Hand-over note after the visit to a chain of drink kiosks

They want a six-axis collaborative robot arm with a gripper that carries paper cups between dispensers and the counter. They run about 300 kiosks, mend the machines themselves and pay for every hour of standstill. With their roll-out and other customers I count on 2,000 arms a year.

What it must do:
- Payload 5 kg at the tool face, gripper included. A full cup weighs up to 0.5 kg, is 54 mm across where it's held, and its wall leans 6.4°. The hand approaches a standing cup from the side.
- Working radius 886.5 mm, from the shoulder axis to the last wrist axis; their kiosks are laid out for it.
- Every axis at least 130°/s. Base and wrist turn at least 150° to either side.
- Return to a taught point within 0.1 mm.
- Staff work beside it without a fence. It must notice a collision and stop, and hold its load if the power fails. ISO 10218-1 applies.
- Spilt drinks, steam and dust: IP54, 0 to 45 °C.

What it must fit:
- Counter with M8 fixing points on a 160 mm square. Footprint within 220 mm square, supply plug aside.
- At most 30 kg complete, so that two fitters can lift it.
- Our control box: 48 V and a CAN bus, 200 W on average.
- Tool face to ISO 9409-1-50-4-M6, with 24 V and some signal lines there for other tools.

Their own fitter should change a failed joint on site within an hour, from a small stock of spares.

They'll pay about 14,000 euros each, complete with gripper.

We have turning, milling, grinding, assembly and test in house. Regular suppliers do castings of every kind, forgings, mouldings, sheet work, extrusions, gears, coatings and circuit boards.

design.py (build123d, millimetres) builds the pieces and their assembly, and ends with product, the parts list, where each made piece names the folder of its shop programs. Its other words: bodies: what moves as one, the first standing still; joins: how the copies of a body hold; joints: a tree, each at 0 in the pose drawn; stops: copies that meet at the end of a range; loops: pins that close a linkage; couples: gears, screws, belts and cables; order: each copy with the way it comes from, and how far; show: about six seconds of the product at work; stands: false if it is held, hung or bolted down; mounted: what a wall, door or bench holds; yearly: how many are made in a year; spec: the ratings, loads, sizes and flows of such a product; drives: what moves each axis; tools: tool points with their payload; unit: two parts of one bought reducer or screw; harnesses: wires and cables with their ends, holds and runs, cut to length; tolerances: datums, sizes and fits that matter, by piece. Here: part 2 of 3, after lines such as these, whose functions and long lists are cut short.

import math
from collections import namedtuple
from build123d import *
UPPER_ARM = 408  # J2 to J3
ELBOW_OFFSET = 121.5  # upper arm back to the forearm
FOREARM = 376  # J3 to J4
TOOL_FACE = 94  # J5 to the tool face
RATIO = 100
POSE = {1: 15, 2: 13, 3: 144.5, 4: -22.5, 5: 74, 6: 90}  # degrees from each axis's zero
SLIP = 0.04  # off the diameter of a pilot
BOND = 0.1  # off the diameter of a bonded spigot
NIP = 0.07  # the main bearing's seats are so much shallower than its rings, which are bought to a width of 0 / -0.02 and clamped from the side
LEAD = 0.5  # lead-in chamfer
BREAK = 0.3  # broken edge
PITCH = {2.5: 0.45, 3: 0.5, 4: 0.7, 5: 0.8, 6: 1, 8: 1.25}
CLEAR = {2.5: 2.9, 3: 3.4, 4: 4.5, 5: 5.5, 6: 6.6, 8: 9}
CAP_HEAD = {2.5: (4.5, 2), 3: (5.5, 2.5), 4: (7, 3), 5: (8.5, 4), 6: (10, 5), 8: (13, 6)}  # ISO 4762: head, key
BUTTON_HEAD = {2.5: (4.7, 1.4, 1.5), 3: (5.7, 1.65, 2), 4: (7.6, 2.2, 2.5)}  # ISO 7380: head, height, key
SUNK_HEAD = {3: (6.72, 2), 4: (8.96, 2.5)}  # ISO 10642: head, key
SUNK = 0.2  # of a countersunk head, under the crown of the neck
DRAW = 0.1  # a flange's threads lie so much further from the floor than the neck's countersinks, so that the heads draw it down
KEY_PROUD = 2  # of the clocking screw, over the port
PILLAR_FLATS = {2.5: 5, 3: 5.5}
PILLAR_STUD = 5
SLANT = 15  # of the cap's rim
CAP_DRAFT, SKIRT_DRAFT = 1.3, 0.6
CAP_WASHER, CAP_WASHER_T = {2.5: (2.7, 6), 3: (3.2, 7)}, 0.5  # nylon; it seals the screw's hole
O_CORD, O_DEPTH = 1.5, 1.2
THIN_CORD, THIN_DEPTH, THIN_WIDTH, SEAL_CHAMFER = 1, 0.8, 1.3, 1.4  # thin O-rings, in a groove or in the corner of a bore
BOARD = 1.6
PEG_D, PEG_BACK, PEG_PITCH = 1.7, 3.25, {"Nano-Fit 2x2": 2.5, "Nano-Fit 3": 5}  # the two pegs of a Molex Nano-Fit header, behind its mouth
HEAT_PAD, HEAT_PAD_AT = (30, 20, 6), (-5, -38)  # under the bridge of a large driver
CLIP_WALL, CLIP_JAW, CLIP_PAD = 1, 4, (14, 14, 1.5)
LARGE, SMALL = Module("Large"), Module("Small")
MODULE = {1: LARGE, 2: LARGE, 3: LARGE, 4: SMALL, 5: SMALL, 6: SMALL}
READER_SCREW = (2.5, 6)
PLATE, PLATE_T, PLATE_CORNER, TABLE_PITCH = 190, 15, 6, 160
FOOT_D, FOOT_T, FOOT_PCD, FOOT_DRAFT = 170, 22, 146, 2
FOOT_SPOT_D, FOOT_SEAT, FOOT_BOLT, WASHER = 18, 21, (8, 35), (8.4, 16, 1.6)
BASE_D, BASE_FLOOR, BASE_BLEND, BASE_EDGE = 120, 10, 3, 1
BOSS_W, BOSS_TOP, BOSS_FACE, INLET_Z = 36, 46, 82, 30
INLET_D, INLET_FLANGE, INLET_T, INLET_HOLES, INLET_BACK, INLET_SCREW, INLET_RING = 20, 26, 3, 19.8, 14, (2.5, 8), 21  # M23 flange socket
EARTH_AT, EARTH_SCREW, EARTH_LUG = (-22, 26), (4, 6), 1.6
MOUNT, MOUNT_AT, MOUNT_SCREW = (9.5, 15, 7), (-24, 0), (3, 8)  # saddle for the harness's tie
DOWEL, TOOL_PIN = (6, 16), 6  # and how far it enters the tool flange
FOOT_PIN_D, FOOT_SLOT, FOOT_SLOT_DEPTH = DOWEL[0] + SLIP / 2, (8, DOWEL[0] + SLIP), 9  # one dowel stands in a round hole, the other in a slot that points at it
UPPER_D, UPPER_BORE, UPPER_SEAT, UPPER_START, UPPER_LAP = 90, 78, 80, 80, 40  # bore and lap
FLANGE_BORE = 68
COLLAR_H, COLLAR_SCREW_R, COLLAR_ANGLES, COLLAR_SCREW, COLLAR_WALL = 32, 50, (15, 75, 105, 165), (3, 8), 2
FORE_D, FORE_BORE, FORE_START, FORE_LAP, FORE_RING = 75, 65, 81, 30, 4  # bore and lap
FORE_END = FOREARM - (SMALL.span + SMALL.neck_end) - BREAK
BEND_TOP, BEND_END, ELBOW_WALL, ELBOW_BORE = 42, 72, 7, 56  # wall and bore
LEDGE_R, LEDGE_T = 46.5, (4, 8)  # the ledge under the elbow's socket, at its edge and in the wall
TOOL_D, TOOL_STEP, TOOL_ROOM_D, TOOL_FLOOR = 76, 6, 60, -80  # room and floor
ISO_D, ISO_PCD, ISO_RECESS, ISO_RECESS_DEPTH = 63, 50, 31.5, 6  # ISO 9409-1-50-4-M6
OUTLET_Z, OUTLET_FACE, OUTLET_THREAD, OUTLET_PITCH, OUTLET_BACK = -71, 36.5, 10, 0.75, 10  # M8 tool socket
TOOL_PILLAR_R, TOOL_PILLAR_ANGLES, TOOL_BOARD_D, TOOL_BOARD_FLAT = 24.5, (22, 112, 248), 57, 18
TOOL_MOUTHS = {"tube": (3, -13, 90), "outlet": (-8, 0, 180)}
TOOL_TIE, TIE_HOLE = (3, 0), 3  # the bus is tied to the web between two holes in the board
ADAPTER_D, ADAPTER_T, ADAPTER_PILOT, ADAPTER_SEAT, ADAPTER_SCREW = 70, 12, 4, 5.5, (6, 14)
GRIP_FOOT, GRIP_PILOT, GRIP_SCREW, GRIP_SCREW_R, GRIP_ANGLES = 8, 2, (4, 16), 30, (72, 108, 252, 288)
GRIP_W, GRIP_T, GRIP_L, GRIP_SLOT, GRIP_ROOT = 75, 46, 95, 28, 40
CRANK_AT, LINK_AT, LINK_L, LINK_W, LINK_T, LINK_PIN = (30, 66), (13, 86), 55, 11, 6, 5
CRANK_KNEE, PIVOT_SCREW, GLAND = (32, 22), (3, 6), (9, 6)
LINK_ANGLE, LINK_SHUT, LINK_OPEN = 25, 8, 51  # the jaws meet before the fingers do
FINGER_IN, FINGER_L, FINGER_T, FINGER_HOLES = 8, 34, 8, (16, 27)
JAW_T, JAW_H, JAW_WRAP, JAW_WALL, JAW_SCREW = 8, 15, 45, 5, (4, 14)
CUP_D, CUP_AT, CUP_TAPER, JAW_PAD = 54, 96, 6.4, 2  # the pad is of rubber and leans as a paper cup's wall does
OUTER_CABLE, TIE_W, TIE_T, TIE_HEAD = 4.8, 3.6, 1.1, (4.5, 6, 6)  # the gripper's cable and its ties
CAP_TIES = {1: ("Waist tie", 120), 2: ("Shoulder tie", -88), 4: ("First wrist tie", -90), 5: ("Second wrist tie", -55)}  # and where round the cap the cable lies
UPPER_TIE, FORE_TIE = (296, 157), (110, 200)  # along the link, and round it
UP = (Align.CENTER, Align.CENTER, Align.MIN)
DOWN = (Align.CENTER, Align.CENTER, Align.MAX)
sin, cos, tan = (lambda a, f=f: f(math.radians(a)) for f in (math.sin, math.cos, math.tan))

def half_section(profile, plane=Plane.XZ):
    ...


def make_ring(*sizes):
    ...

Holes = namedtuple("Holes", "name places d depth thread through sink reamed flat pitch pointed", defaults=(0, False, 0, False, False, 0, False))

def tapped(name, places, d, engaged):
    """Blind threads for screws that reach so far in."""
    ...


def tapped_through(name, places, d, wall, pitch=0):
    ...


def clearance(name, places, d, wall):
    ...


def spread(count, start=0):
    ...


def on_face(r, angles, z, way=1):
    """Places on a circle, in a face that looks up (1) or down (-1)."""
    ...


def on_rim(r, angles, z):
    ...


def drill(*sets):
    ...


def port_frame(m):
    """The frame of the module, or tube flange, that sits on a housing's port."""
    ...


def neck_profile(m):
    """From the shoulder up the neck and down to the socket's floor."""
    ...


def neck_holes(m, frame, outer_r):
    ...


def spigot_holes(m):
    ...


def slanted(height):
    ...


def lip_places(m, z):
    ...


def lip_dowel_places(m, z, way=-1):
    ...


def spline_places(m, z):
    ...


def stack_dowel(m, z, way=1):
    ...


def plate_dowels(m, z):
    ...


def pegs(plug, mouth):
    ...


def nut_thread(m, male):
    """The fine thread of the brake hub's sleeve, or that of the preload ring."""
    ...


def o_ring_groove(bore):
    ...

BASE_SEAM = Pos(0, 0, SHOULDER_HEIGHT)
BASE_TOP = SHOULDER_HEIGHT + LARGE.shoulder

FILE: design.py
def base_skin(low, high):
    """Foot, barrel and socket boss, drafted upward."""
    foot_r = lambda z: FOOT_D / 2 - z * tan(FOOT_DRAFT)
    barrel_r = lambda z: BASE_D / 2 + (BASE_TOP - z) * tan(FOOT_DRAFT)
    with BuildPart() as skin:
        with BuildSketch(Plane.XZ) as side:
            Polygon((0, low), (foot_r(low), low), (foot_r(FOOT_T), FOOT_T), (barrel_r(FOOT_T), FOOT_T), (barrel_r(high), high), (0, high), align=None)
            fillet([v for v in side.vertices() if abs(v.Y - FOOT_T) < 0.01], BASE_BLEND)
        revolve(axis=Axis.Z)
        with BuildSketch(Plane.XY.offset(BASE_FLOOR)):
            with Locations((BOSS_W / 2 - FOOT_D / 2, 0)):
                RectangleRounded(BOSS_W + 10, BOSS_W, BASE_BLEND)
        extrude(amount=BOSS_TOP - BASE_FLOOR, taper=FOOT_DRAFT)
        revolve(half_section([(foot_r(low), low), (FOOT_D, low), (FOOT_D, high), (foot_r(high), high)]), Axis.Z, mode=Mode.SUBTRACT)
    return skin.part


def base_room(high):
    with BuildPart() as room:
        with BuildSketch(Plane.XZ) as side:
            r = LARGE.dish_r
            Polygon((0, BASE_FLOOR), (r, BASE_FLOOR), (r + (high - BASE_FLOOR) * tan(FOOT_DRAFT + 1), high), (0, high), align=None)
            fillet(side.vertices().group_by(Axis.Y)[0].sort_by(Axis.X)[-1], 2 * BASE_BLEND)
        revolve(axis=Axis.Z)
    return room.part


INLET = Plane((-BOSS_FACE, 0, INLET_Z), (0, 1, 0), (-1, 0, 0)).location
INLET_SPOTS = GridLocations(INLET_HOLES, INLET_HOLES, 2, 2).local_locations


def base_holes():
    bolts = spread(4, 45)
    return [Holes("spot faces", on_face(FOOT_PCD / 2, bolts, FOOT_T + 1), FOOT_SPOT_D, FOOT_T + 1 - FOOT_SEAT, flat=True),
            clearance("foot bolts", on_face(FOOT_PCD / 2, bolts, 0, -1), FOOT_BOLT[0], FOOT_T),
            Holes("dowels", on_face(FOOT_PCD / 2, spread(2, 90), 0, -1), FOOT_PIN_D, FOOT_T, through=True, reamed=True),
            tapped("earth screw", [Pos(*EARTH_AT, BASE_FLOOR)], EARTH_SCREW[0], EARTH_SCREW[1] - EARTH_LUG),
            tapped("tie mount", [Pos(*MOUNT_AT, BASE_FLOOR)], MOUNT_SCREW[0], MOUNT_SCREW[1] - 2.5),
            Holes("socket", [INLET], INLET_D + 0.5, BOSS_FACE - LARGE.dish_r + 2, through=True),
            tapped("socket screws", [INLET * p for p in INLET_SPOTS], INLET_SCREW[0], INLET_SCREW[1] - INLET_T)]


def foot_slot():
    with BuildSketch() as slot:
        with Locations((0, -FOOT_PCD / 2)):
            SlotOverall(*FOOT_SLOT, rotation=90)
    return slot.sketch


def base_edge():
    """The broken edge beside the seam band."""
    return [(BASE_D / 2 - BASE_EDGE, BASE_TOP), (BASE_D / 2 + LEAD, BASE_TOP - BASE_EDGE - LEAD)]


def base_neck_holes():
    return neck_holes(LARGE, BASE_SEAM, BASE_D / 2 + 0.2)


def make_base():
    m = LARGE
    with BuildPart() as base:
        add(base_skin(0, BASE_TOP))
        revolve(BASE_SEAM * half_section([(0, m.floor), (m.socket_r, m.floor), (m.socket_r, m.neck_end), (0, m.neck_end)]), Axis.Z, mode=Mode.SUBTRACT)
        revolve(BASE_SEAM * half_section([*neck_profile(m)[:3], (m.socket_r, m.shoulder)]), Axis.Z)
        add(base_room(BASE_TOP), mode=Mode.SUBTRACT)
        revolve(half_section([*base_edge(), (BASE_D / 2 + LEAD, BASE_TOP)]), Axis.Z, mode=Mode.SUBTRACT)
        extrude(foot_slot(), FOOT_SLOT_DEPTH, mode=Mode.SUBTRACT)
        split(bisect_by=Plane.YZ.offset(-BOSS_FACE), keep=Keep.TOP)
        drill(*base_holes(), *base_neck_holes())
    return base.part


def make_base_socket():
    with BuildPart() as socket:
        with BuildSketch():
            RectangleRounded(INLET_FLANGE, INLET_FLANGE, 3)
            with Locations(*INLET_SPOTS):
                Circle(CLEAR[INLET_SCREW[0]] / 2, mode=Mode.SUBTRACT)
        extrude(amount=INLET_T)
        revolve(half_section([(0, -INLET_BACK), (INLET_D / 2, -INLET_BACK, LEAD), (INLET_D / 2, 9), (11.5, 9), (11.5, 20, LEAD), (9.5, 20), (9.5, 8), (0, 8)]), Axis.Z)
        revolve(o_ring_groove(INLET_RING), Axis.Z, mode=Mode.SUBTRACT)
        with Locations((0, 0, 8)):
            with PolarLocations(5.5, 6):
                Cylinder(1, 9, align=UP)
    return socket.part


# ================================================================ upper arm
FLANGE_TOP = UPPER_START - LARGE.span


def tube_flange_profile():
    m, nose_r = LARGE, (UPPER_SEAT - BOND) / 2
    rim_r, bore_r, end = m.socket_r - SLIP / 2, FLANGE_BORE / 2, FLANGE_TOP + UPPER_LAP - 1
    return [(m.dish_r, m.floor, LEAD), (rim_r, m.floor, SEAL_CHAMFER), (rim_r, FLANGE_TOP, BREAK), (nose_r, FLANGE_TOP), (nose_r, end, 1), (bore_r, end, 1),
            (bore_r, m.dish, 2), (m.dish_r, m.dish)]


def tube_flange_holes():
    places = on_face(COLLAR_SCREW_R, [a + turn for turn in (0, 180) for a in COLLAR_ANGLES], FLANGE_TOP)
    return [tapped("collar screws", places, COLLAR_SCREW[0], COLLAR_SCREW[1] - COLLAR_WALL), *spigot_holes(LARGE)]


def make_tube_flange():
    with BuildPart() as flange:
        revolve(half_section(tube_flange_profile()), Axis.Z)
        drill(*tube_flange_holes())
    return flange.part


def link_tube_profile(outside, bore, seat, lap, length):
    return [(seat / 2, 0, LEAD), (outside / 2, 0, BREAK), (outside / 2, length, BREAK), (seat / 2, length, LEAD), (seat / 2, length - lap),
            (bore / 2, length - lap), (bore / 2, lap), (seat / 2, lap)]


def upper_arm_tube_profile():
    return link_tube_profile(UPPER_D, UPPER_BORE, UPPER_SEAT, UPPER_LAP, UPPER_ARM - 2 * UPPER_START)


def make_upper_arm_tube():
    with BuildPart() as tube:
        revolve(half_section(upper_arm_tube_profile()), Axis.Z)
    return tube.part


COLLAR_SEAT = UPPER_START - LARGE.port
COLLAR_WELL_R = CAP_HEAD[COLLAR_SCREW[0]][0] / 2 + 0.2


def collar_body(wall, past):
    """The collar's ogee as a full round; with a wall, the room inside it."""
    r, top_r = LARGE.neck_r + 0.2 + COLLAR_WALL - wall, UPPER_D / 2 + 0.2 + COLLAR_WALL - wall
    with BuildPart() as body:
        with BuildSketch(Plane.YZ):
            with BuildLine():
                Polyline((-top_r, COLLAR_H + past), (0, COLLAR_H + past), (0, -past), (-r - 0.2, -past), (-r, 12))
                ThreePointArc((-r, 12), (1.5 - r, 17.5 - wall / 3), (6 - r, 22.5 - wall / 2))
                ThreePointArc((6 - r, 22.5 - wall / 2), (-top_r - 1.8, 27 - wall / 3), (-top_r, COLLAR_H + past))
            make_face()
        revolve(axis=Axis.Z)
    return body.part


def collar_skin():
    with BuildPart() as skin:
        add(collar_body(0, 0))
        split(bisect_by=Plane((0, 0.05, 0), (1, 0, 0), (0, cos(SKIRT_DRAFT), -sin(SKIRT_DRAFT))), keep=Keep.TOP)
        with Locations(*on_face(COLLAR_SCREW_R, COLLAR_ANGLES, COLLAR_SEAT + COLLAR_WALL)):
            Cone(COLLAR_WELL_R, COLLAR_WELL_R + 0.25, COLLAR_H - COLLAR_SEAT, align=UP, mode=Mode.SUBTRACT)
    return skin.part


def collar_room():
    with BuildPart() as room:
        add(collar_body(COLLAR_WALL, 0.1))
        with Locations(*on_face(COLLAR_SCREW_R, COLLAR_ANGLES, COLLAR_SEAT)):
            Cone(COLLAR_WELL_R + 1.4, COLLAR_WELL_R + 1.65, COLLAR_H - COLLAR_SEAT + 1, align=UP, mode=Mode.SUBTRACT)
            Cylinder(CLEAR[COLLAR_SCREW[0]] / 2, 2 * COLLAR_WALL)
    return room.part


def make_collar_half():
    with BuildPart() as collar:
        add(collar_skin())
        add(collar_room(), mode=Mode.SUBTRACT)
    return collar.part


# ================================================================ elbow and forearm
ELBOW_SEAM = Pos(0, 0, ELBOW_OFFSET) * Rot(0, 0, 90)
ELBOW_TOP = ELBOW_OFFSET + LARGE.shoulder


def elbow_bend(start_r, end_r):
    """The reducing bend: sections fan from the face toward J3 round to the forearm, which lies along x."""
    with BuildPart() as bend:
        for a in range(0, 91, 15):
            back = Vector(BEND_END - (BEND_END + start_r) * cos(a), 0, BEND_TOP - (BEND_TOP + end_r) * sin(a))
            throat = Vector(BEND_END - (BEND_END - start_r) * cos(a), 0, BEND_TOP - (BEND_TOP - end_r) * sin(a))
            with BuildSketch(Plane((back + throat) / 2, (0, 1, 0), (throat - back).cross(Vector(0, 1, 0)))):
                half_width, half_depth = end_r + (start_r - end_r) * cos(a) ** 2, (throat - back).length / 2
                with BuildLine():
                    for start in spread(4, 45):
                        arc = [start + b for b in range(0, 91, 15)]
                        Spline(*[(half_width * cos(b), half_depth * sin(b)) for b in arc], tangents=[(-half_width * sin(b), half_depth * cos(b)) for b in (arc[0], arc[-1])])
                make_face()
        loft()
    return bend.part


def elbow_nose_profile():
    """Shoulder, ring groove and spigot, as (radius, x)."""
    nose_r, end = SMALL.socket_r - BOND / 2, FORE_START + FORE_LAP - 1
    return [(FORE_D / 2, FORE_START - FORE_RING), (SMALL.neck_r, FORE_START - FORE_RING), (SMALL.neck_r, FORE_START), (nose_r, FORE_START),
            (nose_r, end - 1), (nose_r - 1, end)]


def along_x(profile):
    return half_section([(x, r) for r, x in profile], Plane.XY)


def elbow_room(high, end, stock=0):
    """The cored hollow. It is drawn in under the socket, so that the flange finds a turned floor under its whole end face."""
    start_r, floor = LARGE.port_r - ELBOW_WALL, ELBOW_OFFSET + LARGE.floor
    with BuildPart() as room:
        add(elbow_bend(start_r, ELBOW_BORE / 2 + 1))
        revolve(half_section([(0, BEND_TOP - 2), (start_r - 1, BEND_TOP - 2), (start_r - 1, high), (0, high)], Plane.YZ), Axis.Z)
        revolve(along_x([(0, BEND_END - 2), (ELBOW_BORE / 2, BEND_END - 2), (ELBOW_BORE / 2, end), (0, end)]), Axis.X)
        revolve(half_section([(LEDGE_R, floor + stock), (LEDGE_R, floor - LEDGE_T[0], 1), (LARGE.port_r, floor - LEDGE_T[1]), (LARGE.port_r, floor + stock)], Plane.YZ),
                Axis.Z, mode=Mode.SUBTRACT)
    return room.part


def elbow_holes():
    return neck_holes(LARGE, ELBOW_SEAM, LARGE.port_r)


def make_elbow():
    m, nose = LARGE, elbow_nose_profile()
    with BuildPart() as elbow:
        add(elbow_bend(m.port_r - 0.1, FORE_D / 2 - 0.1))
        revolve(half_section([(0, BEND_TOP), (m.port_r, BEND_TOP), (m.port_r, ELBOW_TOP), (0, ELBOW_TOP)]), Axis.Z)
        revolve(along_x([(0, BEND_END), (FORE_D / 2, BEND_END), *nose, (0, nose[-1][1])]), Axis.X)
        revolve(ELBOW_SEAM * half_section([(0, m.floor), (m.socket_r, m.floor), (m.socket_r, m.neck_end), (0, m.neck_end)]), Axis.Z, mode=Mode.SUBTRACT)
        revolve(ELBOW_SEAM * half_section([*neck_profile(m)[:3], (m.socket_r, m.shoulder)]), Axis.Z)
        add(elbow_room(ELBOW_TOP, nose[-1][1] + 1), mode=Mode.SUBTRACT)
        drill(*elbow_holes())
    return elbow.part


def make_forearm_ring():
    return make_ring(SMALL.neck_r, FORE_D / 2, 0, FORE_RING)


def forearm_tube_profile():
    return link_tube_profile(FORE_D, FORE_BORE, 2 * SMALL.socket_r, FORE_LAP, FORE_END - FORE_START)


def make_forearm_tube():
    with BuildPart() as tube:
        revolve(half_section(forearm_tube_profile()), Axis.Z)
    return tube.part


def wrist_flange_profile():
    m = SMALL
    rim_r, nose_r, end = m.socket_r - SLIP / 2, m.socket_r - BOND / 2, m.neck_end + BREAK + FORE_LAP
    return [(m.dish_r, m.floor, 1), (rim_r, m.floor, SEAL_CHAMFER), (rim_r, m.neck_end - 0.5), (nose_r, m.neck_end), (nose_r, end, 1), (m.dish_r, end, 1)]


def make_wrist_flange():
    with BuildPart() as flange:
        revolve(half_section(wrist_flange_profile()), Axis.Z)
        drill(*spigot_holes(SMALL))
    return flange.part


# ================================================================ tool flange: ISO 9409-1-50-4-M6
OUTLET = on_rim(OUTLET_FACE, [180], OUTLET_Z)[0]
TOOL_BOARD_Z = TOOL_FLOOR + SMALL.pillars[1]


def tool_flange_profile():
    m, face = SMALL, -TOOL_FACE
    return [(0, face + ISO_RECESS_DEPTH), (ISO_RECESS / 2, face + ISO_RECESS_DEPTH), (ISO_RECESS / 2, face, LEAD), (ISO_D / 2, face, LEAD), (ISO_D / 2, face + TOOL_STEP),
            (TOOL_D / 2, face + TOOL_STEP, 1.5), (TOOL_D / 2, m.shoulder, BREAK), *neck_profile(m), (TOOL_ROOM_D / 2, m.floor), (TOOL_ROOM_D / 2, TOOL_FLOOR), (0, TOOL_FLOOR)]


def tool_flange_holes():
    return [tapped("tool screws", on_face(ISO_PCD / 2, spread(4, 45), -TOOL_FACE, -1), ADAPTER_SCREW[0], ADAPTER_SCREW[1] - ADAPTER_SEAT),
            Holes("tool pin", on_face(ISO_PCD / 2, [0], -TOOL_FACE, -1), DOWEL[0], TOOL_PIN + 1, reamed=True),
            tapped("board pillars", on_face(TOOL_PILLAR_R, TOOL_PILLAR_ANGLES, TOOL_FLOOR), SMALL.pillar, PILLAR_STUD),
            Holes("socket's seat", on_rim(TOOL_D / 2, [180], OUTLET_Z), 17, TOOL_D / 2 - OUTLET_FACE, flat=True),
            tapped_through("socket", [OUTLET], OUTLET_THREAD, OUTLET_FACE - TOOL_ROOM_D / 2 + 1, OUTLET_PITCH)]


def tool_neck_holes():
    return neck_holes(SMALL, Location(), TOOL_D / 2)


def make_tool_flange():
    with BuildPart() as flange:
        revolve(half_section(tool_flange_profile()), Axis.Z)
        drill(*tool_flange_holes(), *tool_neck_holes())
    return flange.part


def tool_board_outline():
    with BuildSketch() as outline:
        Circle(TOOL_BOARD_D / 2)
        with Locations((-TOOL_BOARD_FLAT, 0)):
            Rectangle(TOOL_BOARD_D, TOOL_BOARD_D, align=(Align.MAX, Align.CENTER), mode=Mode.SUBTRACT)
        with Locations(TOOL_TIE):
            with PolarLocations(TIE_HOLE, 2):
                Circle(TIE_HOLE / 2, mode=Mode.SUBTRACT)
    return outline.sketch


def make_tool_board():
    with BuildPart() as board:
        extrude(tool_board_outline(), BOARD)
        with Locations(*pegs(SMALL.bus_plug, TOOL_MOUTHS["tube"])):
            Hole(PEG_D / 2)
        with Locations(*on_face(TOOL_PILLAR_R, TOOL_PILLAR_ANGLES, 0)):
            Hole(SMALL.pillar / 2 + 0.1)
    return board.part


def make_tool_socket():
    with BuildPart() as socket:
        with BuildSketch():
            RegularPolygon(7, 6, major_radius=False)
        extrude(amount=3)
        revolve(o_ring_groove(OUTLET_THREAD), Axis.Z, mode=Mode.SUBTRACT)
        revolve(half_section([(0, -OUTLET_BACK), (OUTLET_THREAD / 2, -OUTLET_BACK), (OUTLET_THREAD / 2, 3), (4, 3), (4, 10, BREAK), (3, 10), (3, 4), (0, 4)]), Axis.Z)
        with Locations((0, 0, 4)):
            Cylinder(0.3, 5, align=UP)
            with PolarLocations(1.9, 7):
                Cylinder(0.3, 5, align=UP)
    return socket.part


# ================================================================ gripper: z points away from the flange, the fingers open along x
def gripper_adapter_profile():
    pilot_r, bore_r = ISO_RECESS / 2 - SLIP, 11  # twice the usual room, so that pilot and pin both go in
    return [(bore_r, -ADAPTER_PILOT), (pilot_r, -ADAPTER_PILOT, LEAD), (pilot_r, 0), (ADAPTER_D / 2, 0, LEAD), (ADAPTER_D / 2, ADAPTER_T, LEAD),
            (ISO_RECESS / 2, ADAPTER_T, LEAD), (ISO_RECESS / 2, ADAPTER_T - GRIP_PILOT - 1), (bore_r, ADAPTER_T - GRIP_PILOT - 1)]


def gripper_adapter_holes():
    bolts = on_face(ISO_PCD / 2, spread(4, 45), ADAPTER_T)
    return [clearance("tool screws", bolts, ADAPTER_SCREW[0], ADAPTER_T), Holes("counterbores", bolts, 11, ADAPTER_T - ADAPTER_SEAT, flat=True),
            Holes("tool pin", on_face(ISO_PCD / 2, [0], ADAPTER_T), DOWEL[0], ADAPTER_T, through=True, reamed=True),
            tapped_through("gripper screws", on_face(GRIP_SCREW_R, GRIP_ANGLES, ADAPTER_T), GRIP_SCREW[0], ADAPTER_T)]


def make_gripper_adapter():
    with BuildPart() as adapter:
        revolve(half_section(gripper_adapter_profile()), Axis.Z)
        drill(*gripper_adapter_holes())
    return adapter.part


GLAND_MOUTH = on_rim(GRIP_W / 2 + GLAND[1], [180], GRIP_ROOT - 5)[0]


def make_gripper_body():
    half, waist, nose = GRIP_W / 2, 25, LINK_AT[0] + 7
    with BuildPart() as body:
        with BuildSketch(Plane.XZ) as side:
            right = [(waist, GRIP_FOOT), (half, GRIP_ROOT - 10), (half, CRANK_AT[1] + 6), (nose, GRIP_L)]
            Polygon(*right, *[(-x, z) for x, z in reversed(right)], align=None)
            fillet(side.vertices().filter_by_position(Axis.Y, GRIP_FOOT + 1, GRIP_L), 8)
        extrude(amount=GRIP_T / 2, both=True)
        fillet([e for e in body.edges() if abs(e.center().Y) > GRIP_T / 2 - 0.1 and e.center().Z > GRIP_FOOT + 1], 3)
        Cylinder(ADAPTER_D / 2, GRIP_FOOT, align=UP)
        Cylinder((ISO_RECESS - SLIP) / 2, GRIP_PILOT, align=DOWN)
        with Locations(GLAND_MOUTH):
            Cylinder(GLAND[0] / 2, GLAND[1] + 2, align=DOWN)
        with Locations((0, 0, GRIP_ROOT)):
            Box(2 * GRIP_W, GRIP_SLOT + 0.2, GRIP_L, align=UP, mode=Mode.SUBTRACT)
        with BuildSketch(Plane.XZ):
            with Locations(*[(way * x, z) for x, z in (CRANK_AT, LINK_AT) for way in (1, -1)]):
                Circle(LINK_PIN / 2 + 0.03)
        extrude(amount=GRIP_T, both=True, mode=Mode.SUBTRACT)
        drill(clearance("screws", on_face(GRIP_SCREW_R, GRIP_ANGLES, GRIP_FOOT), GRIP_SCREW[0], GRIP_FOOT))
    return body.part


LINK_END = (LINK_L * sin(LINK_ANGLE), LINK_L * cos(LINK_ANGLE))


def bar_outline(points, plane):
    with BuildSketch(plane) as bar:
        for a, b in zip(points, points[1:]):
            with Locations(((a[0] + b[0]) / 2, (a[1] + b[1]) / 2)):
                SlotCenterToCenter(math.dist(a, b), LINK_W, rotation=math.degrees(math.atan2(b[1] - a[1], b[0] - a[0])))
    return bar.sketch


def pivot_holes(crank):
    """In both ends of each pin outside the body."""
    ends = [Pos(x, side * (GRIP_SLOT + 1) / 2, z) * Rot(-90 * side, 0, 0) for x, z in [LINK_END, CRANK_KNEE][:1 + crank] for side in (1, -1)]
    return tapped("pivot screws", ends, *PIVOT_SCREW)


def make_gripper_link(crank=False):
    """Two cheeks on their pins. A crank is bent outward, and has a sector that ties it to its twin."""
    with BuildPart() as link:
        for offset in (GRIP_SLOT / 2 - LINK_T, -GRIP_SLOT / 2):
            extrude(bar_outline([(0, 0), CRANK_KNEE, LINK_END] if crank else [(0, 0), LINK_END], Plane.XZ.offset(offset)), LINK_T)
        Cylinder(LINK_PIN / 2, GRIP_T, rotation=(90, 0, 0))
        with Locations((LINK_END[0], 0, LINK_END[1])):
            Cylinder(LINK_PIN / 2, GRIP_SLOT + 1, rotation=(90, 0, 0))
        if crank:
            with BuildSketch(Plane.XZ):
                Circle(CRANK_AT[0] - 0.4)
                Polygon((0, 0), (-GRIP_W, GRIP_W * tan(LINK_ANGLE - LINK_SHUT + 2)), (-GRIP_W, -GRIP_W * tan(LINK_OPEN - LINK_ANGLE + 2)), align=None, mode=Mode.INTERSECT)
                Circle(LINK_W / 2)
                with Locations(CRANK_KNEE):
                    Circle(LINK_PIN / 2)
            extrude(amount=GRIP_SLOT / 2 - LINK_T - 0.5, both=True)
            with Locations((CRANK_KNEE[0], 0, CRANK_KNEE[1])):
                Cylinder(LINK_PIN / 2, GRIP_SLOT + 1, rotation=(90, 0, 0))
        drill(pivot_holes(crank))
    return link.part


FINGER_SPOTS = [Pos(-FINGER_IN, 0, z) * Rot(0, -90, 0) for z in FINGER_HOLES]


def make_gripper_finger():
    """The origin is the inner link's pin."""
    heel = (CRANK_AT[0] - LINK_AT[0], CRANK_AT[1] - LINK_AT[1])
    with BuildPart() as finger:
        with BuildSketch(Plane.XZ):
            add(bar_outline([(0, 0), heel], Plane.XY))
            Polygon((-FINGER_IN, -2), (LINK_W / 2, -2), (FINGER_T - FINGER_IN, LINK_W), (FINGER_T - FINGER_IN, FINGER_L), (-FINGER_IN, FINGER_L), align=None)
            with Locations((0, 0), heel):
                Circle(LINK_PIN / 2 + 0.03, mode=Mode.SUBTRACT)
        extrude(amount=GRIP_SLOT / 2 - LINK_T - 0.1, both=True)
        drill(tapped_through("jaw screws", FINGER_SPOTS, JAW_SCREW[0], FINGER_T))
    return finger.part


JAW_BACK = LINK_AT[0] + LINK_END[0] - FINGER_IN  # from the cup's axis to the finger


def cup_jaw_outline():
    """The origin is the cup's axis; the shank points to -y."""
    r = CUP_D / 2 + JAW_PAD
    with BuildSketch() as jaw:
        Circle(r + JAW_WALL)
        with Locations((JAW_BACK, FINGER_HOLES[0] - 6 - CUP_AT)):
            Rectangle(JAW_T, CUP_AT - FINGER_HOLES[0], align=(Align.MAX, Align.MIN))
        Circle(r, mode=Mode.SUBTRACT)
        with Locations((JAW_BACK - JAW_T, 0)):
            Rectangle(2 * CUP_D, 2 * CUP_D, align=(Align.MAX, Align.CENTER), mode=Mode.SUBTRACT)
        fillet([v for v in jaw.vertices() if v.Y < -1 and v.X > JAW_BACK - 0.1 and abs(math.hypot(v.X, v.Y) - r - JAW_WALL) < 0.01], 5.5)
    return jaw.sketch


def cup_jaw_holes():
    return clearance("jaw screws", [Pos(JAW_BACK, z - CUP_AT, JAW_H / 2) * Rot(0, 90, 0) for z in FINGER_HOLES], JAW_SCREW[0], JAW_T)


def make_cup_jaw():
    with BuildPart() as jaw:
        extrude(cup_jaw_outline(), JAW_H)
        drill(cup_jaw_holes())
    return jaw.part


def make_jaw_pad():
    r, lean = CUP_D / 2, JAW_H / 2 * tan(CUP_TAPER)
    with BuildPart() as pad:
        revolve(half_section([(r - lean, 0), (r + JAW_PAD, 0), (r + JAW_PAD, JAW_H), (r + lean, JAW_H)], Plane.XZ.rotated((0, 0, -JAW_WRAP))), Axis.Z, 2 * JAW_WRAP)
    return pad.part


# ================================================================ standard parts
def key_socket(flats, z):
    with BuildSketch(Plane.XY.offset(z)) as hexagon:
        RegularPolygon(flats / 2, 6, major_radius=False)
    return hexagon.sketch


def make_cap_screw(d, length):
    head, key = CAP_HEAD[d]
    with BuildPart() as screw:
        revolve(half_section([(0, -length), (d / 2, -length, d / 10), (d / 2, 0), (head / 2, 0), (head / 2, d, d / 10), (0, d)]), Axis.Z)
        extrude(key_socket(key, d), -0.55 * d, mode=Mode.SUBTRACT)
    return screw.part


def make_button_screw(d, length):
    head, height, key = BUTTON_HEAD[d]
    with BuildPart() as screw:
        revolve(half_section([(0, -length), (d / 2, -length, d / 10), (d / 2, 0), (head / 2, 0), (head / 2, height), (0, height)]), Axis.Z)
        fillet(screw.edges().filter_by(GeomType.CIRCLE).sort_by(Axis.Z)[-1], 0.85 * height)
        extrude(key_socket(key, height), -0.6 * height, mode=Mode.SUBTRACT)
    return screw.part


def make_sunk_screw(d, length):
    head, key = SUNK_HEAD[d]
    with BuildPart() as screw:
        revolve(half_section([(0, -length), (d / 2, -length, d / 10), (d / 2, (d - head) / 2), (head / 2, 0), (0, 0)]), Axis.Z)
        extrude(key_socket(key, 0), -0.44 * d, mode=Mode.SUBTRACT)
    return screw.part


def make_set_screw(d, length):
    with BuildPart() as screw:
        revolve(half_section([(0, -length), (d / 2, -length, d / 10), (d / 2, 0), (0, 0)]), Axis.Z)
        extrude(key_socket(d / 2, 0), -0.7 * d, mode=Mode.SUBTRACT)
    return screw.part


def pillar_thread(length):
    return min(PILLAR_STUD, length - 0.8)


def make_pillar(d, length):
    with BuildPart() as pillar:
        extrude(key_socket(PILLAR_FLATS[d], 0), length)
        Cylinder(d / 2, PILLAR_STUD, align=DOWN)
        with Locations((0, 0, length)):
            Cylinder(d / 2, pillar_thread(length), align=DOWN, mode=Mode.SUBTRACT)
    return pillar.part


def make_edge_clip(m):
    plate, outside = m.plate, m.clip_d + 2 * CLIP_WALL
    with BuildPart() as clip:
        with BuildSketch():
            Circle(outside / 2)
            Rectangle(outside / 2 + CLIP_JAW, outside, align=(Align.MAX, Align.CENTER))
            Circle(m.clip_d / 2, mode=Mode.SUBTRACT)
        extrude(amount=plate / 2 + CLIP_WALL, both=True)
        with Locations((-outside / 2 - CLIP_JAW, 0)):
            Box(2 * CLIP_JAW, outside, plate, mode=Mode.SUBTRACT)
    return clip.part


def make_link_clip(m, bore_r):
    """Its adhesive pad lies on the wall of a bore."""
    stand_off = m.clip_d / 2 + CLIP_PAD[2]
    with BuildPart() as clip:
        with BuildSketch():
            with Locations((stand_off - bore_r, 0)):
                Circle(bore_r)
                Circle(bore_r - CLIP_PAD[2] + 0.2, mode=Mode.SUBTRACT)
            Rectangle(4 * stand_off, CLIP_PAD[0], mode=Mode.INTERSECT)
        extrude(amount=CLIP_PAD[1] / 2, both=True)
        Cylinder(m.clip_d / 2 + CLIP_WALL, CLIP_JAW)
        Hole(m.clip_d / 2)
    return clip.part


def tie_loop(r):
    """A strap drawn round a link of radius r and round the cable, which lies at the origin."""
    lean = math.degrees(math.acos((r - OUTER_CABLE / 2) / (r + OUTER_CABLE / 2)))
    with BuildSketch() as loop:
        for more, mode in ((TIE_T, Mode.ADD), (0, Mode.SUBTRACT)):
            with BuildLine():
                over = CenterArc((0, 0), OUTER_CABLE / 2 + more, -lean, 2 * lean)
                behind = CenterArc((-r - OUTER_CABLE / 2, 0), r + more, lean, 360 - 2 * lean)
                Line(over @ 1, behind @ 0)
                Line(behind @ 1, over @ 0)
            make_face(mode=mode)
    return loop.sketch


def make_tube_tie(d):
    with BuildPart() as tie:
        extrude(tie_loop(d / 2), TIE_W / 2, both=True)
        with Locations((OUTER_CABLE / 2 + TIE_T / 2 + TIE_HEAD[0] / 2, 0)):
            Box(*TIE_HEAD)
    return tie.part


def skirt_r(m):
    return m.r + 0.2 + m.skirt_wall + 2 * m.r * tan(SLANT) * tan(SKIRT_DRAFT)

def cap_tie_place(n):
    angle, r = CAP_TIES[n][1], skirt_r(MODULE[n]) + OUTER_CABLE / 2
    return Rot(0, 0, angle) * Pos(r, 0, MODULE[n].rim + r * cos(angle) * tan(SLANT))


def make_cap_tie(n):
    """It lies on the cap's slanted skirt."""
    m = MODULE[n]
    with BuildPart() as tie:
        extrude(tie_loop(skirt_r(m)), m.r, both=True)
        for side, keep in ((-1, Keep.TOP), (1, Keep.BOTTOM)):
            split(bisect_by=Plane(cap_tie_place(n).inverse() * slanted(m.rim + side * TIE_W / 2).location), keep=keep)
        with Locations((OUTER_CABLE / 2 + TIE_T / 2 + TIE_HEAD[0] / 2, 0)):
            Box(*TIE_HEAD)
    return tie.part


def make_tie_mount():
    with BuildPart() as mount:
        Box(*MOUNT, rotation=(0, 0, 90), align=UP)
        with Locations((0, 0, MOUNT[2] - 2.2)):
            Box(5.2, MOUNT[1], 1.6, mode=Mode.SUBTRACT)
        with Locations((0, 0, MOUNT[2])):
            CounterBoreHole(CLEAR[MOUNT_SCREW[0]] / 2, 3, MOUNT[2] - 2.5)
    return mount.part


def make_washer(bore, outside, thickness):
    return make_ring(bore / 2, outside / 2, 0, thickness)


def make_dowel(d, length):
    with BuildPart() as pin:
        revolve(half_section([(0, 0), (d / 2, 0, d / 10), (d / 2, length, d / 10), (0, length)]), Axis.Z)
    return pin.part


# ================================================================ where everything stands
TURN_OVER = Rot(180, 0, 0)
BASE = Pos(0, 0, PLATE_T) * Rot(0, 0, -90 - POSE[1])
CASE, OUTPUT = {}, {}  # each joint's frame, as its housing and as its output stand
OUTPUT[1] = BASE * BASE_SEAM
CASE[1] = OUTPUT[1] * Rot(0, 0, POSE[1])
OUTPUT[2] = CASE[1] * port_frame(LARGE)
CASE[2] = OUTPUT[2] * Rot(0, 0, POSE[2])
CASE[3] = CASE[2] * Pos(UPPER_ARM, 0, 0) * Rot(0, 0, 180)
ELBOW = CASE[2] * Pos(UPPER_ARM, 0, -ELBOW_OFFSET) * Rot(0, 0, POSE[3])
OUTPUT[3] = ELBOW * ELBOW_SEAM
CASE[4] = ELBOW * Pos(FOREARM, 0, 0) * Rot(0, 180, 0)
OUTPUT[4] = CASE[4] * Rot(0, 0, POSE[4])
CASE[5] = OUTPUT[4] * port_frame(SMALL).inverse()
OUTPUT[5] = CASE[5] * Rot(0, 0, 180 + POSE[5])
CASE[6] = OUTPUT[5] * port_frame(SMALL).inverse()
OUTPUT[6] = CASE[6] * Rot(0, 0, POSE[6])
TOOL = OUTPUT[6] * Pos(0, 0, -TOOL_FACE) * TURN_OVER
GRIPPER = TOOL * Pos(0, 0, ADAPTER_T)
HANDS = {"left": GRIPPER, "right": GRIPPER * Rot(0, 0, 180)}
CRANK, INNER_LINK, LINK_TIP = (Pos(x, 0, z) for x, z in (CRANK_AT, LINK_AT, LINK_END))

LINKS = ["base", "shoulder", "upper arm", "forearm", "wrist 1", "wrist 2", "tool"]
CASE_LINK = {1: "shoulder", 2: "upper arm", 3: "upper arm", 4: "forearm", 5: "wrist 1", 6: "wrist 2"}
OUTPUT_LINK = {1: "base", 2: "shoulder", 3: "forearm", 4: "wrist 1", 5: "wrist 2", 6: "tool"}
SEAMS = {f"seam {n}": (MODULE[n], OUTPUT[n], OUTPUT_LINK[n]) for n in MODULE}
SEAMS |= {f"port {n}": (MODULE[n], CASE[n] * port_frame(MODULE[n]), CASE_LINK[n]) for n in (2, 3, 4)}
GRIPS = {n: f"{m.name} cable grip" for n, m in MODULE.items()} | {3: "Elbow cable grip"}  # the wrist's thinner bus passes through J3

Copy = namedtuple("Copy", "name place body group")
COPIES = {}


def stand(piece, body, group, frame, places=(Location(),)):
    """Lists copies of a piece, on a body and in a sub-assembly."""
    listed = COPIES.setdefault(piece, [])
    for place in places:
        listed.append(Copy(f"{piece}-{len(listed) + 1}", frame * place, body, group))


def at(*heights):
    return [Pos(0, 0, z) for z in heights]


def stand_joint(n):
    m, here = MODULE[n], at(0)
    pillars = lambda z: on_face(m.pillar_r, spread(4, 45), z)
    case = {"housing": here, "cap": here, "cap gasket": [slanted(m.rim).location], "wear ring": here, "output seal": at(m.lip), "gear case": here,
            "case O-ring": at(m.main0 + THIN_CORD / 2), "main bearing outer ring": at(m.main0 - NIP / 2), "lip screw": lip_places(m, m.lip), "circular spline": here,
            "O-ring": at(m.case1 - m.pilot - O_DEPTH / 2, m.spline1 + O_DEPTH / 2), "front carrier": here, "lip dowel": lip_dowel_places(m, m.lip_dowel0, 1),
            "dowel": [*stack_dowel(m, m.case1 + m.dowel_out - m.dowel[1]), *stack_dowel(m, m.carrier0 - m.dowel_out), *plate_dowels(m, m.reader1 - m.dowel[1])],
            "rotor seal": [Pos(0, 0, m.spline1 + O_DEPTH + m.rotor_seal[2]) * TURN_OVER], "front bearing outer ring": at(m.front0),
            "rear bearing outer ring": at(m.rear0), "motor carrier": here, "motor stator": at(m.stack0), "motor windings": at(m.stack0),
            "spline screw": spline_places(m, m.flange1), "brake plate": at(m.plate0), "plate screw": on_face(m.plate_r, spread(4, 45), m.plate1),
            "brake solenoid": on_face(m.pin_r, [180], m.plate1), "encoder reader": here,
            "edge clip": [Pos(m.clip_x, m.clip_y, (m.plate0 + m.plate1) / 2)], "seam O-ring": [port_frame(m) * Pos(0, 0, m.floor + THIN_CORD / 2)],
            "board pillar": pillars(m.plate1), "driver board": at(m.board0), "cap pillar": pillars(m.board1), "cap washer": pillars(m.cap_seat + m.cap_wall),
            "cap screw": pillars(m.cap_seat + m.cap_wall + CAP_WASHER_T)}
    output = {"output flange": here, "output hub": here, "main bearing inner ring": at(m.main0 - NIP / 2), "flexspline": here, "clamp ring": here, "cable tube": here,
              "output screw": on_face(m.out_r, spread(m.out_count), m.heads, -1), "output encoder ring": here, "seam band": at(m.shoulder), "cable bush": here}
    rotor = {"rotor shaft": here, "motor rotor": at(m.stack0), "wave generator": here, "cam screw": on_face(m.cam_r, spread(m.cam_count), m.spline0, -1),
             "front bearing inner ring": at(m.front0), "rear bearing inner ring": at(m.rear0), "tube seal": [Pos(0, 0, m.seal1) * TURN_OVER],
             "brake hub": here, "friction ring": at(m.star1, m.brake0), "wave washer": at(*reversed(m.springs)), "preload ring": here, "rotor encoder ring": here}
    if m.tube_bearing:
        output["tube bearing inner ring"] = rotor["tube bearing outer ring"] = at(m.steady0)
    for pieces, body, frame in ((case, CASE_LINK[n], CASE[n]), (output, OUTPUT_LINK[n], OUTPUT[n]), (rotor, f"rotor {n}", CASE[n])):
        for piece, places in pieces.items():
            stand(f"{m.name} {piece}", body, n, frame, places)
    stand(f"{m.name} toothed ring", f"toothed ring {n}", n, CASE[n], at(m.star0))
    stand(f"{m.name} brake pin", f"brake pin {n}", n, CASE[n], on_face(m.pin_r, [180], m.plate1))
    stand("Board screw", CASE_LINK[n], n, CASE[n], on_face(m.ear_r, spread(2, m.ear_angle), m.reader1))
    stand(GRIPS[n], CASE_LINK[n], n, CASE[n], at(m.board0))
    if m is LARGE:
        stand("Heat pad", CASE_LINK[n], n, CASE[n] * Pos(*HEAT_PAD_AT, m.plate1))


for number in MODULE:
    stand_joint(number)
for seam, (size, seam_frame, link) in SEAMS.items():
    stand(f"{size.name} seam screw", link, seam, seam_frame, on_rim(size.neck_r - SUNK + DRAW, spread(size.seam_count), size.seam + DRAW))
    stand(f"{size.name} clocking screw", link, seam, seam_frame, on_rim(size.port_r + KEY_PROUD, [0], size.key))
for number in (1, 3, 6):  # in the sockets of base, elbow and tool flange
    stand(f"{MODULE[number].name} seam O-ring", OUTPUT_LINK[number], f"seam {number}", OUTPUT[number], at(MODULE[number].floor + THIN_CORD / 2))
stand("Mounting plate", "base", "base", BASE * Pos(0, 0, -PLATE_T) * Rot(0, 0, 45))
stand("Base", "base", "base", BASE)
stand("Dowel", "base", "base", BASE, on_face(FOOT_PCD / 2, spread(2, 90), -DOWEL[1] / 2))
stand("Foot washer", "base", "base", BASE, on_face(FOOT_PCD / 2, spread(4, 45), FOOT_SEAT))
stand("Foot bolt", "base", "base", BASE, on_face(FOOT_PCD / 2, spread(4, 45), FOOT_SEAT + WASHER[2]))
stand("Base socket", "base", "base", BASE * INLET)
stand("Base socket O-ring", "base", "base", BASE * INLET, at(THIN_DEPTH / 2))
stand("Socket screw", "base", "base", BASE * INLET * Pos(0, 0, INLET_T), INLET_SPOTS)
stand("Earth screw", "base", "base", BASE * Pos(*EARTH_AT, BASE_FLOOR + EARTH_LUG))
stand("Tie mount", "base", "base", BASE * Pos(*MOUNT_AT, BASE_FLOOR))
stand("Mount screw", "base", "base", BASE * Pos(*MOUNT_AT, BASE_FLOOR + 2.5))
for seam in ("port 2", "port 3"):
    stand("Tube flange", "upper arm", seam, SEAMS[seam][1])
    for turn in (90, 270):
        half_frame = SEAMS[seam][1] * Pos(0, 0, LARGE.shoulder) * Rot(0, 0, turn)
        stand("Collar half", "upper arm", seam, half_frame)
        stand("Collar screw", "upper arm", seam, half_frame, on_face(COLLAR_SCREW_R, COLLAR_ANGLES, COLLAR_SEAT + COLLAR_WALL))
stand("Upper arm tube", "upper arm", "arm", CASE[2], on_rim(UPPER_START, [0], 0))
stand("Elbow", "forearm", "arm", ELBOW)
stand("Forearm ring", "forearm", "arm", ELBOW, on_rim(FORE_START - FORE_RING, [0], 0))
stand("Forearm tube", "forearm", "arm", ELBOW, on_rim(FORE_START, [0], 0))
stand("Wrist flange", "forearm", "arm", SEAMS["port 4"][1])
stand("Small seam band", "forearm", "port 4", SEAMS["port 4"][1], at(SMALL.shoulder))  # as wide as the other wrist bands
for clip, size, link, link_frame, clip_x, bore, side in (("link 2", LARGE, "upper arm", CASE[2], 100, FLANGE_BORE, 1), ("link 3", LARGE, "upper arm", CASE[3], 100, FLANGE_BORE, 1),
                                                         ("link 4", SMALL, "forearm", CASE[4], 74, ELBOW_BORE, 1), ("elbow", SMALL, "forearm", ELBOW, 96, ELBOW_BORE, -1)):
    stand(f"{size.name} link clip", link, clip, link_frame * Plane((clip_x, 0, side * (bore / 2 - CLIP_PAD[2] - size.clip_d / 2)), (0, 0, side), (1, 0, 0)).location)
stand("Tool flange", "tool", "tool", OUTPUT[6])
stand("Tool socket", "tool", "tool", OUTPUT[6] * OUTLET)
stand("Tool socket O-ring", "tool", "tool", OUTPUT[6] * OUTLET, at(THIN_DEPTH / 2))
stand("Small cap pillar", "tool", "tool", OUTPUT[6], on_face(TOOL_PILLAR_R, TOOL_PILLAR_ANGLES, TOOL_FLOOR))
stand("Tool board", "tool", "tool", OUTPUT[6], at(TOOL_BOARD_Z))
stand("Board screw", "tool", "tool", OUTPUT[6], on_face(TOOL_PILLAR_R, TOOL_PILLAR_ANGLES, TOOL_BOARD_Z + BOARD))
stand("Dowel", "tool", "tool", TOOL, on_face(ISO_PCD / 2, [0], -TOOL_PIN))
stand("Gripper adapter", "tool", "tool", TOOL)
stand("Adapter screw", "tool", "tool", TOOL, on_face(ISO_PCD / 2, spread(4, 45), ADAPTER_SEAT))
stand("Gripper body", "tool", "tool", GRIPPER)
stand("Gripper screw", "tool", "tool", GRIPPER, on_face(GRIP_SCREW_R, GRIP_ANGLES, GRIP_FOOT))
for number, (tie_name, _) in CAP_TIES.items():
    stand(tie_name, CASE_LINK[number], f"tie {number}", CASE[number] * cap_tie_place(number))
for tie_name, link_frame, tube_d, (tie_x, tie_angle) in (("Upper arm", CASE[2], UPPER_D, UPPER_TIE), ("Forearm", ELBOW, FORE_D, FORE_TIE)):
    stand(f"{tie_name} tie", tie_name.lower(), f"{tie_name.lower()} tie", link_frame * Plane.YZ.offset(tie_x).location, on_face((tube_d + OUTER_CABLE) / 2, [tie_angle], 0))
TIES = [copy for piece in COPIES if piece.endswith(" tie") for copy in COPIES[piece]]
for hand, hand_frame in HANDS.items():
    finger_frame = hand_frame * INNER_LINK * LINK_TIP
    stand("Gripper crank", f"{hand} crank", hand, hand_frame * CRANK)
    stand("Gripper link", f"{hand} link", hand, hand_frame * INNER_LINK)
    stand("Pivot screw", f"{hand} crank", hand, hand_frame * CRANK, pivot_holes(True).places)
    stand("Pivot screw", f"{hand} link", hand, hand_frame * INNER_LINK, pivot_holes(False).places)
    stand("Gripper finger", f"{hand} finger", hand, finger_frame)
    stand("Cup jaw", f"{hand} finger", hand, finger_frame * Pos(-FINGER_IN - JAW_BACK, JAW_H / 2, CUP_AT) * Rot(90, 0, 0))
    upright = {"left": -1, "right": 1}[hand]  # both pads open toward the cup's rim
    stand("Jaw pad", f"{hand} finger", hand, finger_frame * Pos(-FINGER_IN - JAW_BACK, upright * JAW_H / 2, CUP_AT) * Rot(upright * 90, 0, 0))
    stand("Jaw screw", f"{hand} finger", hand, finger_frame * Pos(-JAW_T, 0, 0), FINGER_SPOTS)


def placed(piece, shape):
    return [copy.place * shape for copy in COPIES[piece]]


def names(piece, group=None):
    return [copy.name for copy in COPIES.get(piece, []) if group in (None, copy.group)]


def of(n, *pieces):
    """The copies of a module's pieces in joint n."""
    return [name for piece in pieces for name in names(piece if piece in COPIES else f"{MODULE[n].name} {piece}", n)]


def point(frame, x=0, y=0, z=0):
    return [round(v, 4) for v in (frame * Pos(x, y, z)).position]


def way(frame, x=0, y=0, z=1):
    return [round(v, 6) for v in (frame * Pos(x, y, z)).position - frame.position]


# ================================================================ parts list
ORANGE, BLACK_PLASTIC = "#f7941e paint", "black plastic"


def threads(holes):
    return [{"male": False, "d": holes.d, "pitch": holes.pitch, "from": point(p), "to": point(p, z=-holes.thread)} for p in holes.places]


def male_thread(d, pitch, length):
    return {"male": True, "d": d, "pitch": pitch, "from": [0, 0, 0], "to": [0, 0, -length]}


def made(material, finish):
    return {"material": material, "finish": finish}


def unit(name, material, finish, grams, **more):
    return {"bought": name, "material": material, "finish": finish, "grams": grams, **more}


def screw(standard, sizes, **more):
    """Every screw and pillar goes in with medium thread lock; those of caps and collars have a nylon patch instead, which spares the PC-ABS."""
    return {"bought": f"{standard} M{sizes[0]:g}x{sizes[1]:g}", **more}


def module_pieces(m):
    pick = lambda large, small: large if m is LARGE else small
    by = lambda sizes: " x ".join(f"{v:g}" for v in sizes)
    # The set is ordered with a rigid cam, a pin hole and two ground h5 spigots on its circular spline, and its cup bored H6 and drilled for the output screws.
    reducer = f"strain wave reducer, cup component set {pick(32, 20)}, {RATIO} to 1, {pick(137, 40)} N m, hollow cam"
    motor = f"frameless torque motor {by((2 * m.stator_r, m.stack))}, bore {2 * m.rotor_bore_r:g}, {pick(2.4, 0.42)} N m, 48 V, " + pick("in delta, 2770 rpm", "3800 rpm")
    main = f"crossed roller bearing {by(m.main_bearing)}, split outer ring, {pick(24.3, 8.36)} kN"
    ball_kind = "sealed, clearance C3"  # the ball bearings lie outside the grease room, and their tight seats take up clearance
    front = f"thin section bearing {by(m.front_bearing)}, radial, {pick(3.4, 0.73)} kN, {ball_kind}"
    rear = f"thin section bearing {by(m.rear_bearing)}, radial, {pick(3.4, 0.73)} kN, {ball_kind}"
    solenoid = f"tubular pull solenoid {m.solenoid_d} x {m.solenoid_h}, 12 V, 1.5 W, stroke {m.stroke}, locking pin {m.pin_d} sprung out"
    washer = f"wave spring washer {by((m.washer[1], m.washer[0], m.washer[2]))}, three waves, {pick(150, 50)} N at a height of {m.washer[3]:g}"
    encoder = f"dual magnetic encoder {2 * m.track_r[1]:g}, two rings and reader, absolute 17 and 19 bit, SPI, 3.3 V"
    encoder += pick(", opposite heads on the inner ring", "")  # they cancel the run-out of the free cable tube
    pieces = {
        "housing": made("aluminium A356", ORANGE), "cap": made("PC-ABS", BLACK_PLASTIC), "cap gasket": made("foam", "black rubber"),
        "seam band": made("rubber NBR", "black rubber"), "wear ring": made("PTFE", "white plastic"), "driver board": made("FR4", "green"),
        "output flange": made("aluminium 7075-T6", "aluminium"), "cable bush": made("PTFE", "white plastic"),
        "toothed ring": made("spring steel", "blackened steel"), "friction ring": made("phosphor bronze", "bronze"),
        **{piece: made("alloy steel 42CrMo4", "blackened steel") for piece in ("rotor shaft", "cable tube")},
        **{piece: made("aluminium 6061-T6", "aluminium") for piece in ("gear case", "front carrier", "motor carrier", "brake plate")},
        **{piece: made("steel C45", "blackened steel") for piece in ("output hub", "clamp ring")},
        **{piece: {**made("steel C45", "blackened steel"), "threads": [nut_thread(m, male)]} for piece, male in (("brake hub", True), ("preload ring", False))},
        "circular spline": unit(reducer, "cast iron", "grey steel", pick(445, 130)),
        "flexspline": unit(reducer, "alloy steel", "bright steel", pick(178, 56)),
        "wave generator": unit(reducer, "bearing steel", "bright steel", pick(267, 84)),
        "motor stator": unit(motor, "laminated silicon steel", "steel", pick(291, 69)),
        "motor windings": unit(motor, "copper, potted", "copper", pick(170, 43)),
        "motor rotor": unit(motor, "steel ring with neodymium magnets", "nickel", pick(191, 49)),
        "main bearing outer ring": unit(main, "bearing steel", "ground steel", pick(173, 71)),
        "main bearing inner ring": unit(main, "bearing steel", "ground steel", pick(127, 49)),
        "front bearing outer ring": unit(front, "bearing steel", "ground steel", pick(19, 3.5)),
        "front bearing inner ring": unit(front, "bearing steel", "ground steel", pick(14, 2.4)),
        "rear bearing outer ring": unit(rear, "bearing steel", "ground steel", pick(19, 3.5)),
        "rear bearing inner ring": unit(rear, "bearing steel", "ground steel", pick(14, 2.4)),
        "tube seal": unit(f"rotary shaft seal {by(m.tube_seal)}, fkm", "rubber", "black rubber", pick(1.5, 0.4)),
        "wave washer": unit(washer, "spring steel", "bright steel", pick(3.3, 0.5), flexible=True),
        "brake solenoid": unit(solenoid, "steel and copper", "zinc steel", pick(23, 9), threads=[male_thread(*m.solenoid_thread, m.plate)]),
        "brake pin": unit(solenoid, "hardened steel", "bright steel", pick(6.2, 2.4)),
        "output seal": unit(f"rotary shaft seal {by(m.main_seal)}, nbr", "rubber", "black rubber", pick(8, 4)),
        "rotor seal": unit(f"rotary shaft seal {by(m.rotor_seal)}, fkm", "rubber", "black rubber", pick(3, 1)),
        "edge clip": unit(f"edge clip for a bundle of {m.clip_d}, on sheet of {m.plate}, nylon with steel claw", "nylon", BLACK_PLASTIC, 0.3),
        "link clip": unit(f"adhesive clip that snaps shut on a bundle of {m.clip_d}, nylon", "nylon", "white plastic", 0.4),
        "O-ring": {"bought": f"ORING {m.o_ring}x{O_CORD}"}, "case O-ring": {"bought": f"ORING {m.case_ring}x{THIN_CORD}"},
        "seam O-ring": {"bought": f"ORING {m.seam_ring}x{THIN_CORD}"}, "cap washer": {"bought": f"NYLON M{m.pillar:g}", "finish": BLACK_PLASTIC},
        "encoder reader": unit(encoder, "glass-epoxy board", "green", pick(9, 4)),
        "rotor encoder ring": unit(encoder, "stainless steel with bonded ferrite", "grey steel", pick(5, 1.6)),
        "output encoder ring": unit(encoder, "stainless steel with bonded ferrite", "grey steel", pick(7, 2)),
        "lip screw": screw("ISO4762", m.lip_screw), "spline screw": screw("ISO4762", m.spline_screw), "output screw": screw("ISO4762", m.out_screw),
        "cam screw": screw("ISO4762", m.cam_screw), "seam screw": screw("ISO10642", m.seam_screw), "plate screw": screw("ISO7380", m.plate_screw),
        "dowel": {"bought": f"ISO2338 {m.dowel[0]}x{m.dowel[1]}"}, "lip dowel": {"bought": f"ISO2338 {m.lip_dowel[0]}x{m.lip_dowel[1]}"},
        "clocking screw": screw("ISO4026", m.key_screw, finish="blackened steel"), "cap screw": screw("ISO7380", m.cap_screw, finish="blackened steel")}
    if m.tube_bearing:
        steady = f"thin section bearing {by(m.tube_bearing)}, radial, 0.44 kN, {ball_kind}"
        pieces |= {f"tube bearing {ring} ring": unit(steady, "bearing steel", "ground steel", grams) for ring, grams in (("outer", 1.2), ("inner", 0.7))}
    for piece, length in zip(("board pillar", "cap pillar"), m.pillars):
        flats, inside = PILLAR_FLATS[m.pillar], tapped_through("thread", at(length), m.pillar, pillar_thread(length))
        pieces[piece] = unit(f"brass stacking pillar M{m.pillar:g} x {length}, stud {PILLAR_STUD}, tapped {inside.thread:g} deep", "brass", "brass",
                             round(0.007 * flats ** 2 * length, 1), threads=[male_thread(m.pillar, PITCH[m.pillar], PILLAR_STUD), *threads(inside)])
    return {f"{m.name} {piece}": entry for piece, entry in pieces.items()}


def parts_list():
    gripper = "electric two-finger linkage gripper with servo motor, encoder and gearbox, stroke 95, 160 N with its current capped to 80 N, 24 V"
    pieces = {
        **module_pieces(LARGE), **module_pieces(SMALL),
        "Mounting plate": made("aluminium 6061-T6", "aluminium"), "Base": made("aluminium A356", "black paint"),
        "Tube flange": made("aluminium 6061-T6", "aluminium"), "Upper arm tube": made("aluminium 6061-T6", ORANGE), "Collar half": made("PC-ABS", BLACK_PLASTIC),
        "Elbow": made("aluminium A356", ORANGE), "Forearm ring": made("rubber NBR", "black rubber"), "Forearm tube": made("aluminium 6061-T6", ORANGE),
        "Wrist flange": made("aluminium 6061-T6", "aluminium"), "Tool flange": made("aluminium 6061-T6", "black anodised"),
        "Tool board": made("FR4", "green"), "Gripper adapter": made("aluminium 6061-T6", "aluminium"), "Cup jaw": made("aluminium 6061-T6", "black anodised"),
        "Jaw pad": made("rubber NBR", "black rubber"),
        "Heat pad": unit("thermal gap pad {} x {} x {}, soft silicone, 5 W/m K, adhesive on one side".format(*HEAT_PAD), "silicone", "grey rubber", 11),
        **{f"{place} cable grip": unit(f"slit strain relief grommet for a {m.plug_way} mm hole, bore {bundle}, {BOARD} mm panel", "rubber", "black rubber", grams)
           for place, m, bundle, grams in (("Large", LARGE, LARGE.clip_d, 1.5), ("Elbow", LARGE, SMALL.clip_d, 1.5), ("Small", SMALL, SMALL.clip_d, 0.2))},
        "Base socket": unit("circular connector M23, flange socket, 6 pins, 630 V, 28 A", "brass, nickel plated", "nickel", 45),
        "Tool socket": unit("circular connector M8 A, 8 pins, panel, front mount, 30 V, 1.5 A", "brass, nickel plated", "nickel", 7,
                            threads=[male_thread(OUTLET_THREAD, OUTLET_PITCH, OUTLET_BACK)]),
        "Gripper body": unit(gripper, "aluminium", "black paint", 790), "Pivot screw": screw("ISO7380", PIVOT_SCREW, finish="bright steel"),
        "Gripper crank": unit(gripper, "aluminium", "black paint", 55, threads=threads(pivot_holes(True))),
        "Gripper link": unit(gripper, "aluminium", "black paint", 25, threads=threads(pivot_holes(False))),
        "Gripper finger": unit(gripper, "aluminium", "black paint", 25, threads=threads(tapped_through("jaw", FINGER_SPOTS, JAW_SCREW[0], FINGER_T))),
        "Tie mount": unit("saddle mount for cable ties, screw M3, nylon", "nylon", "white plastic", 0.7), "Mount screw": screw("ISO7380", MOUNT_SCREW),
        **{f"{place} tie": unit(f"nylon tie strap {TIE_W} wide, {length} long", "nylon", "white plastic", length / 200, flexible=True)
           for place, length in (("Waist", 450), ("Shoulder", 450), ("Upper arm", 370), ("Forearm", 300), ("First wrist", 300), ("Second wrist", 300))},
        "Dowel": {"bought": f"ISO2338 {DOWEL[0]}x{DOWEL[1]}"}, "Foot washer": {"bought": f"ISO7089 M{FOOT_BOLT[0]}"}, "Foot bolt": screw("ISO4762", FOOT_BOLT, finish="zinc steel"),
        "Base socket O-ring": {"bought": f"ORING {INLET_RING}x{THIN_CORD}"}, "Tool socket O-ring": {"bought": f"ORING {OUTLET_THREAD}x{THIN_CORD}"},
        "Socket screw": screw("ISO4762", INLET_SCREW), "Earth screw": screw("ISO4762", EARTH_SCREW), "Board screw": screw("ISO7380", READER_SCREW),
        "Collar screw": screw("ISO4762", COLLAR_SCREW, finish="blackened steel"), "Adapter screw": screw("ISO4762", ADAPTER_SCREW),
        "Gripper screw": screw("ISO4762", GRIP_SCREW), "Jaw screw": screw("ISO4762", JAW_SCREW)}
    return {name: entry if "bought" in entry else {"folder": name.lower().replace(" ", "_"), **entry} for name, entry in pieces.items()}


# ================================================================ joins, joints and drives
MODULE_JOINS = [("output seal", "housing", "press"), ("rotor seal", "front carrier", "press"),
                ("tube seal", "rotor shaft", "press"),  # seals are sold oversize and drawn at the bore's size
                ("flexspline", "output hub", "glue"), ("output hub", "output flange", "glue"),  # anaerobic sealant between the screwed faces holds the grease in
                ("cable tube", "output hub", "press"), ("motor stator", "motor carrier", "glue"),
                ("motor rotor", "rotor shaft", "glue"), ("front bearing inner ring", "rotor shaft", "press"), ("rear bearing inner ring", "rotor shaft", "press"),
                ("front bearing outer ring", "front carrier", "press"),  # into the warmed carrier, wetted with retaining compound
                ("rear bearing outer ring", "motor carrier", "glue"),
                ("tube bearing outer ring", "rotor shaft", "press"), ("tube bearing inner ring", "cable tube", "glue"),
                ("brake hub", "rotor shaft", "press"), ("preload ring", "brake hub", "glue"),  # wicking thread lock, once the slip torque is set
                ("rotor encoder ring", "brake hub", "glue"), ("output encoder ring", "cable tube", "glue"), ("edge clip", "brake plate", "clamp")]
PAD_JOINS = [[*of(pad.group, "Heat pad", "brake plate"), "glue"] for pad in COPIES["Heat pad"]]
DOWEL_JOINS = [[dowel, seat, "press"] for n in MODULE for dowel, seat in zip(of(n, "dowel"), of(n, "gear case", "front carrier", "motor carrier", "motor carrier"))]
DOWEL_JOINS += [[dowel, *of(n, seat), how] for n in MODULE for dowel in of(n, "lip dowel") for seat, how in (("gear case", "press"), ("housing", "glue"))]
LINK_JOINS = [["Dowel-1", "Mounting plate-1", "press"], ["Dowel-2", "Mounting plate-1", "press"], ["Dowel-3", "Gripper adapter-1", "press"],
              ["Tube flange-1", "Upper arm tube-1", "glue"], ["Tube flange-2", "Upper arm tube-1", "glue"],  # epoxy, cured in a jig that keeps the axes parallel
              ["Elbow-1", "Forearm tube-1", "glue"], ["Wrist flange-1", "Forearm tube-1", "glue"],
              *[[pad, jaw, "glue"] for pad, jaw in zip(names("Jaw pad"), names("Cup jaw"))],
              *[[clip, bore, "glue"] for clip, bore in zip(names("Large link clip") + names("Small link clip"), [*names("Tube flange"), "Wrist flange-1", "Elbow-1"])],
              # the ties are ratchet straps, drawn tight and not knotted
              *[[f"{tie}-1", *of(n, "cap"), "tie"] for n, (tie, _) in CAP_TIES.items()], *[[f"{link} tie-1", f"{link} tube-1", "tie"] for link in ("Upper arm", "Forearm")]]


def hinge(name, on, moves, frame, axis=(0, 0, 1), **more):
    return {"name": name, "type": "hinge", "on": on, "moves": moves, "at": point(frame), "axis": way(frame, *axis), **more}
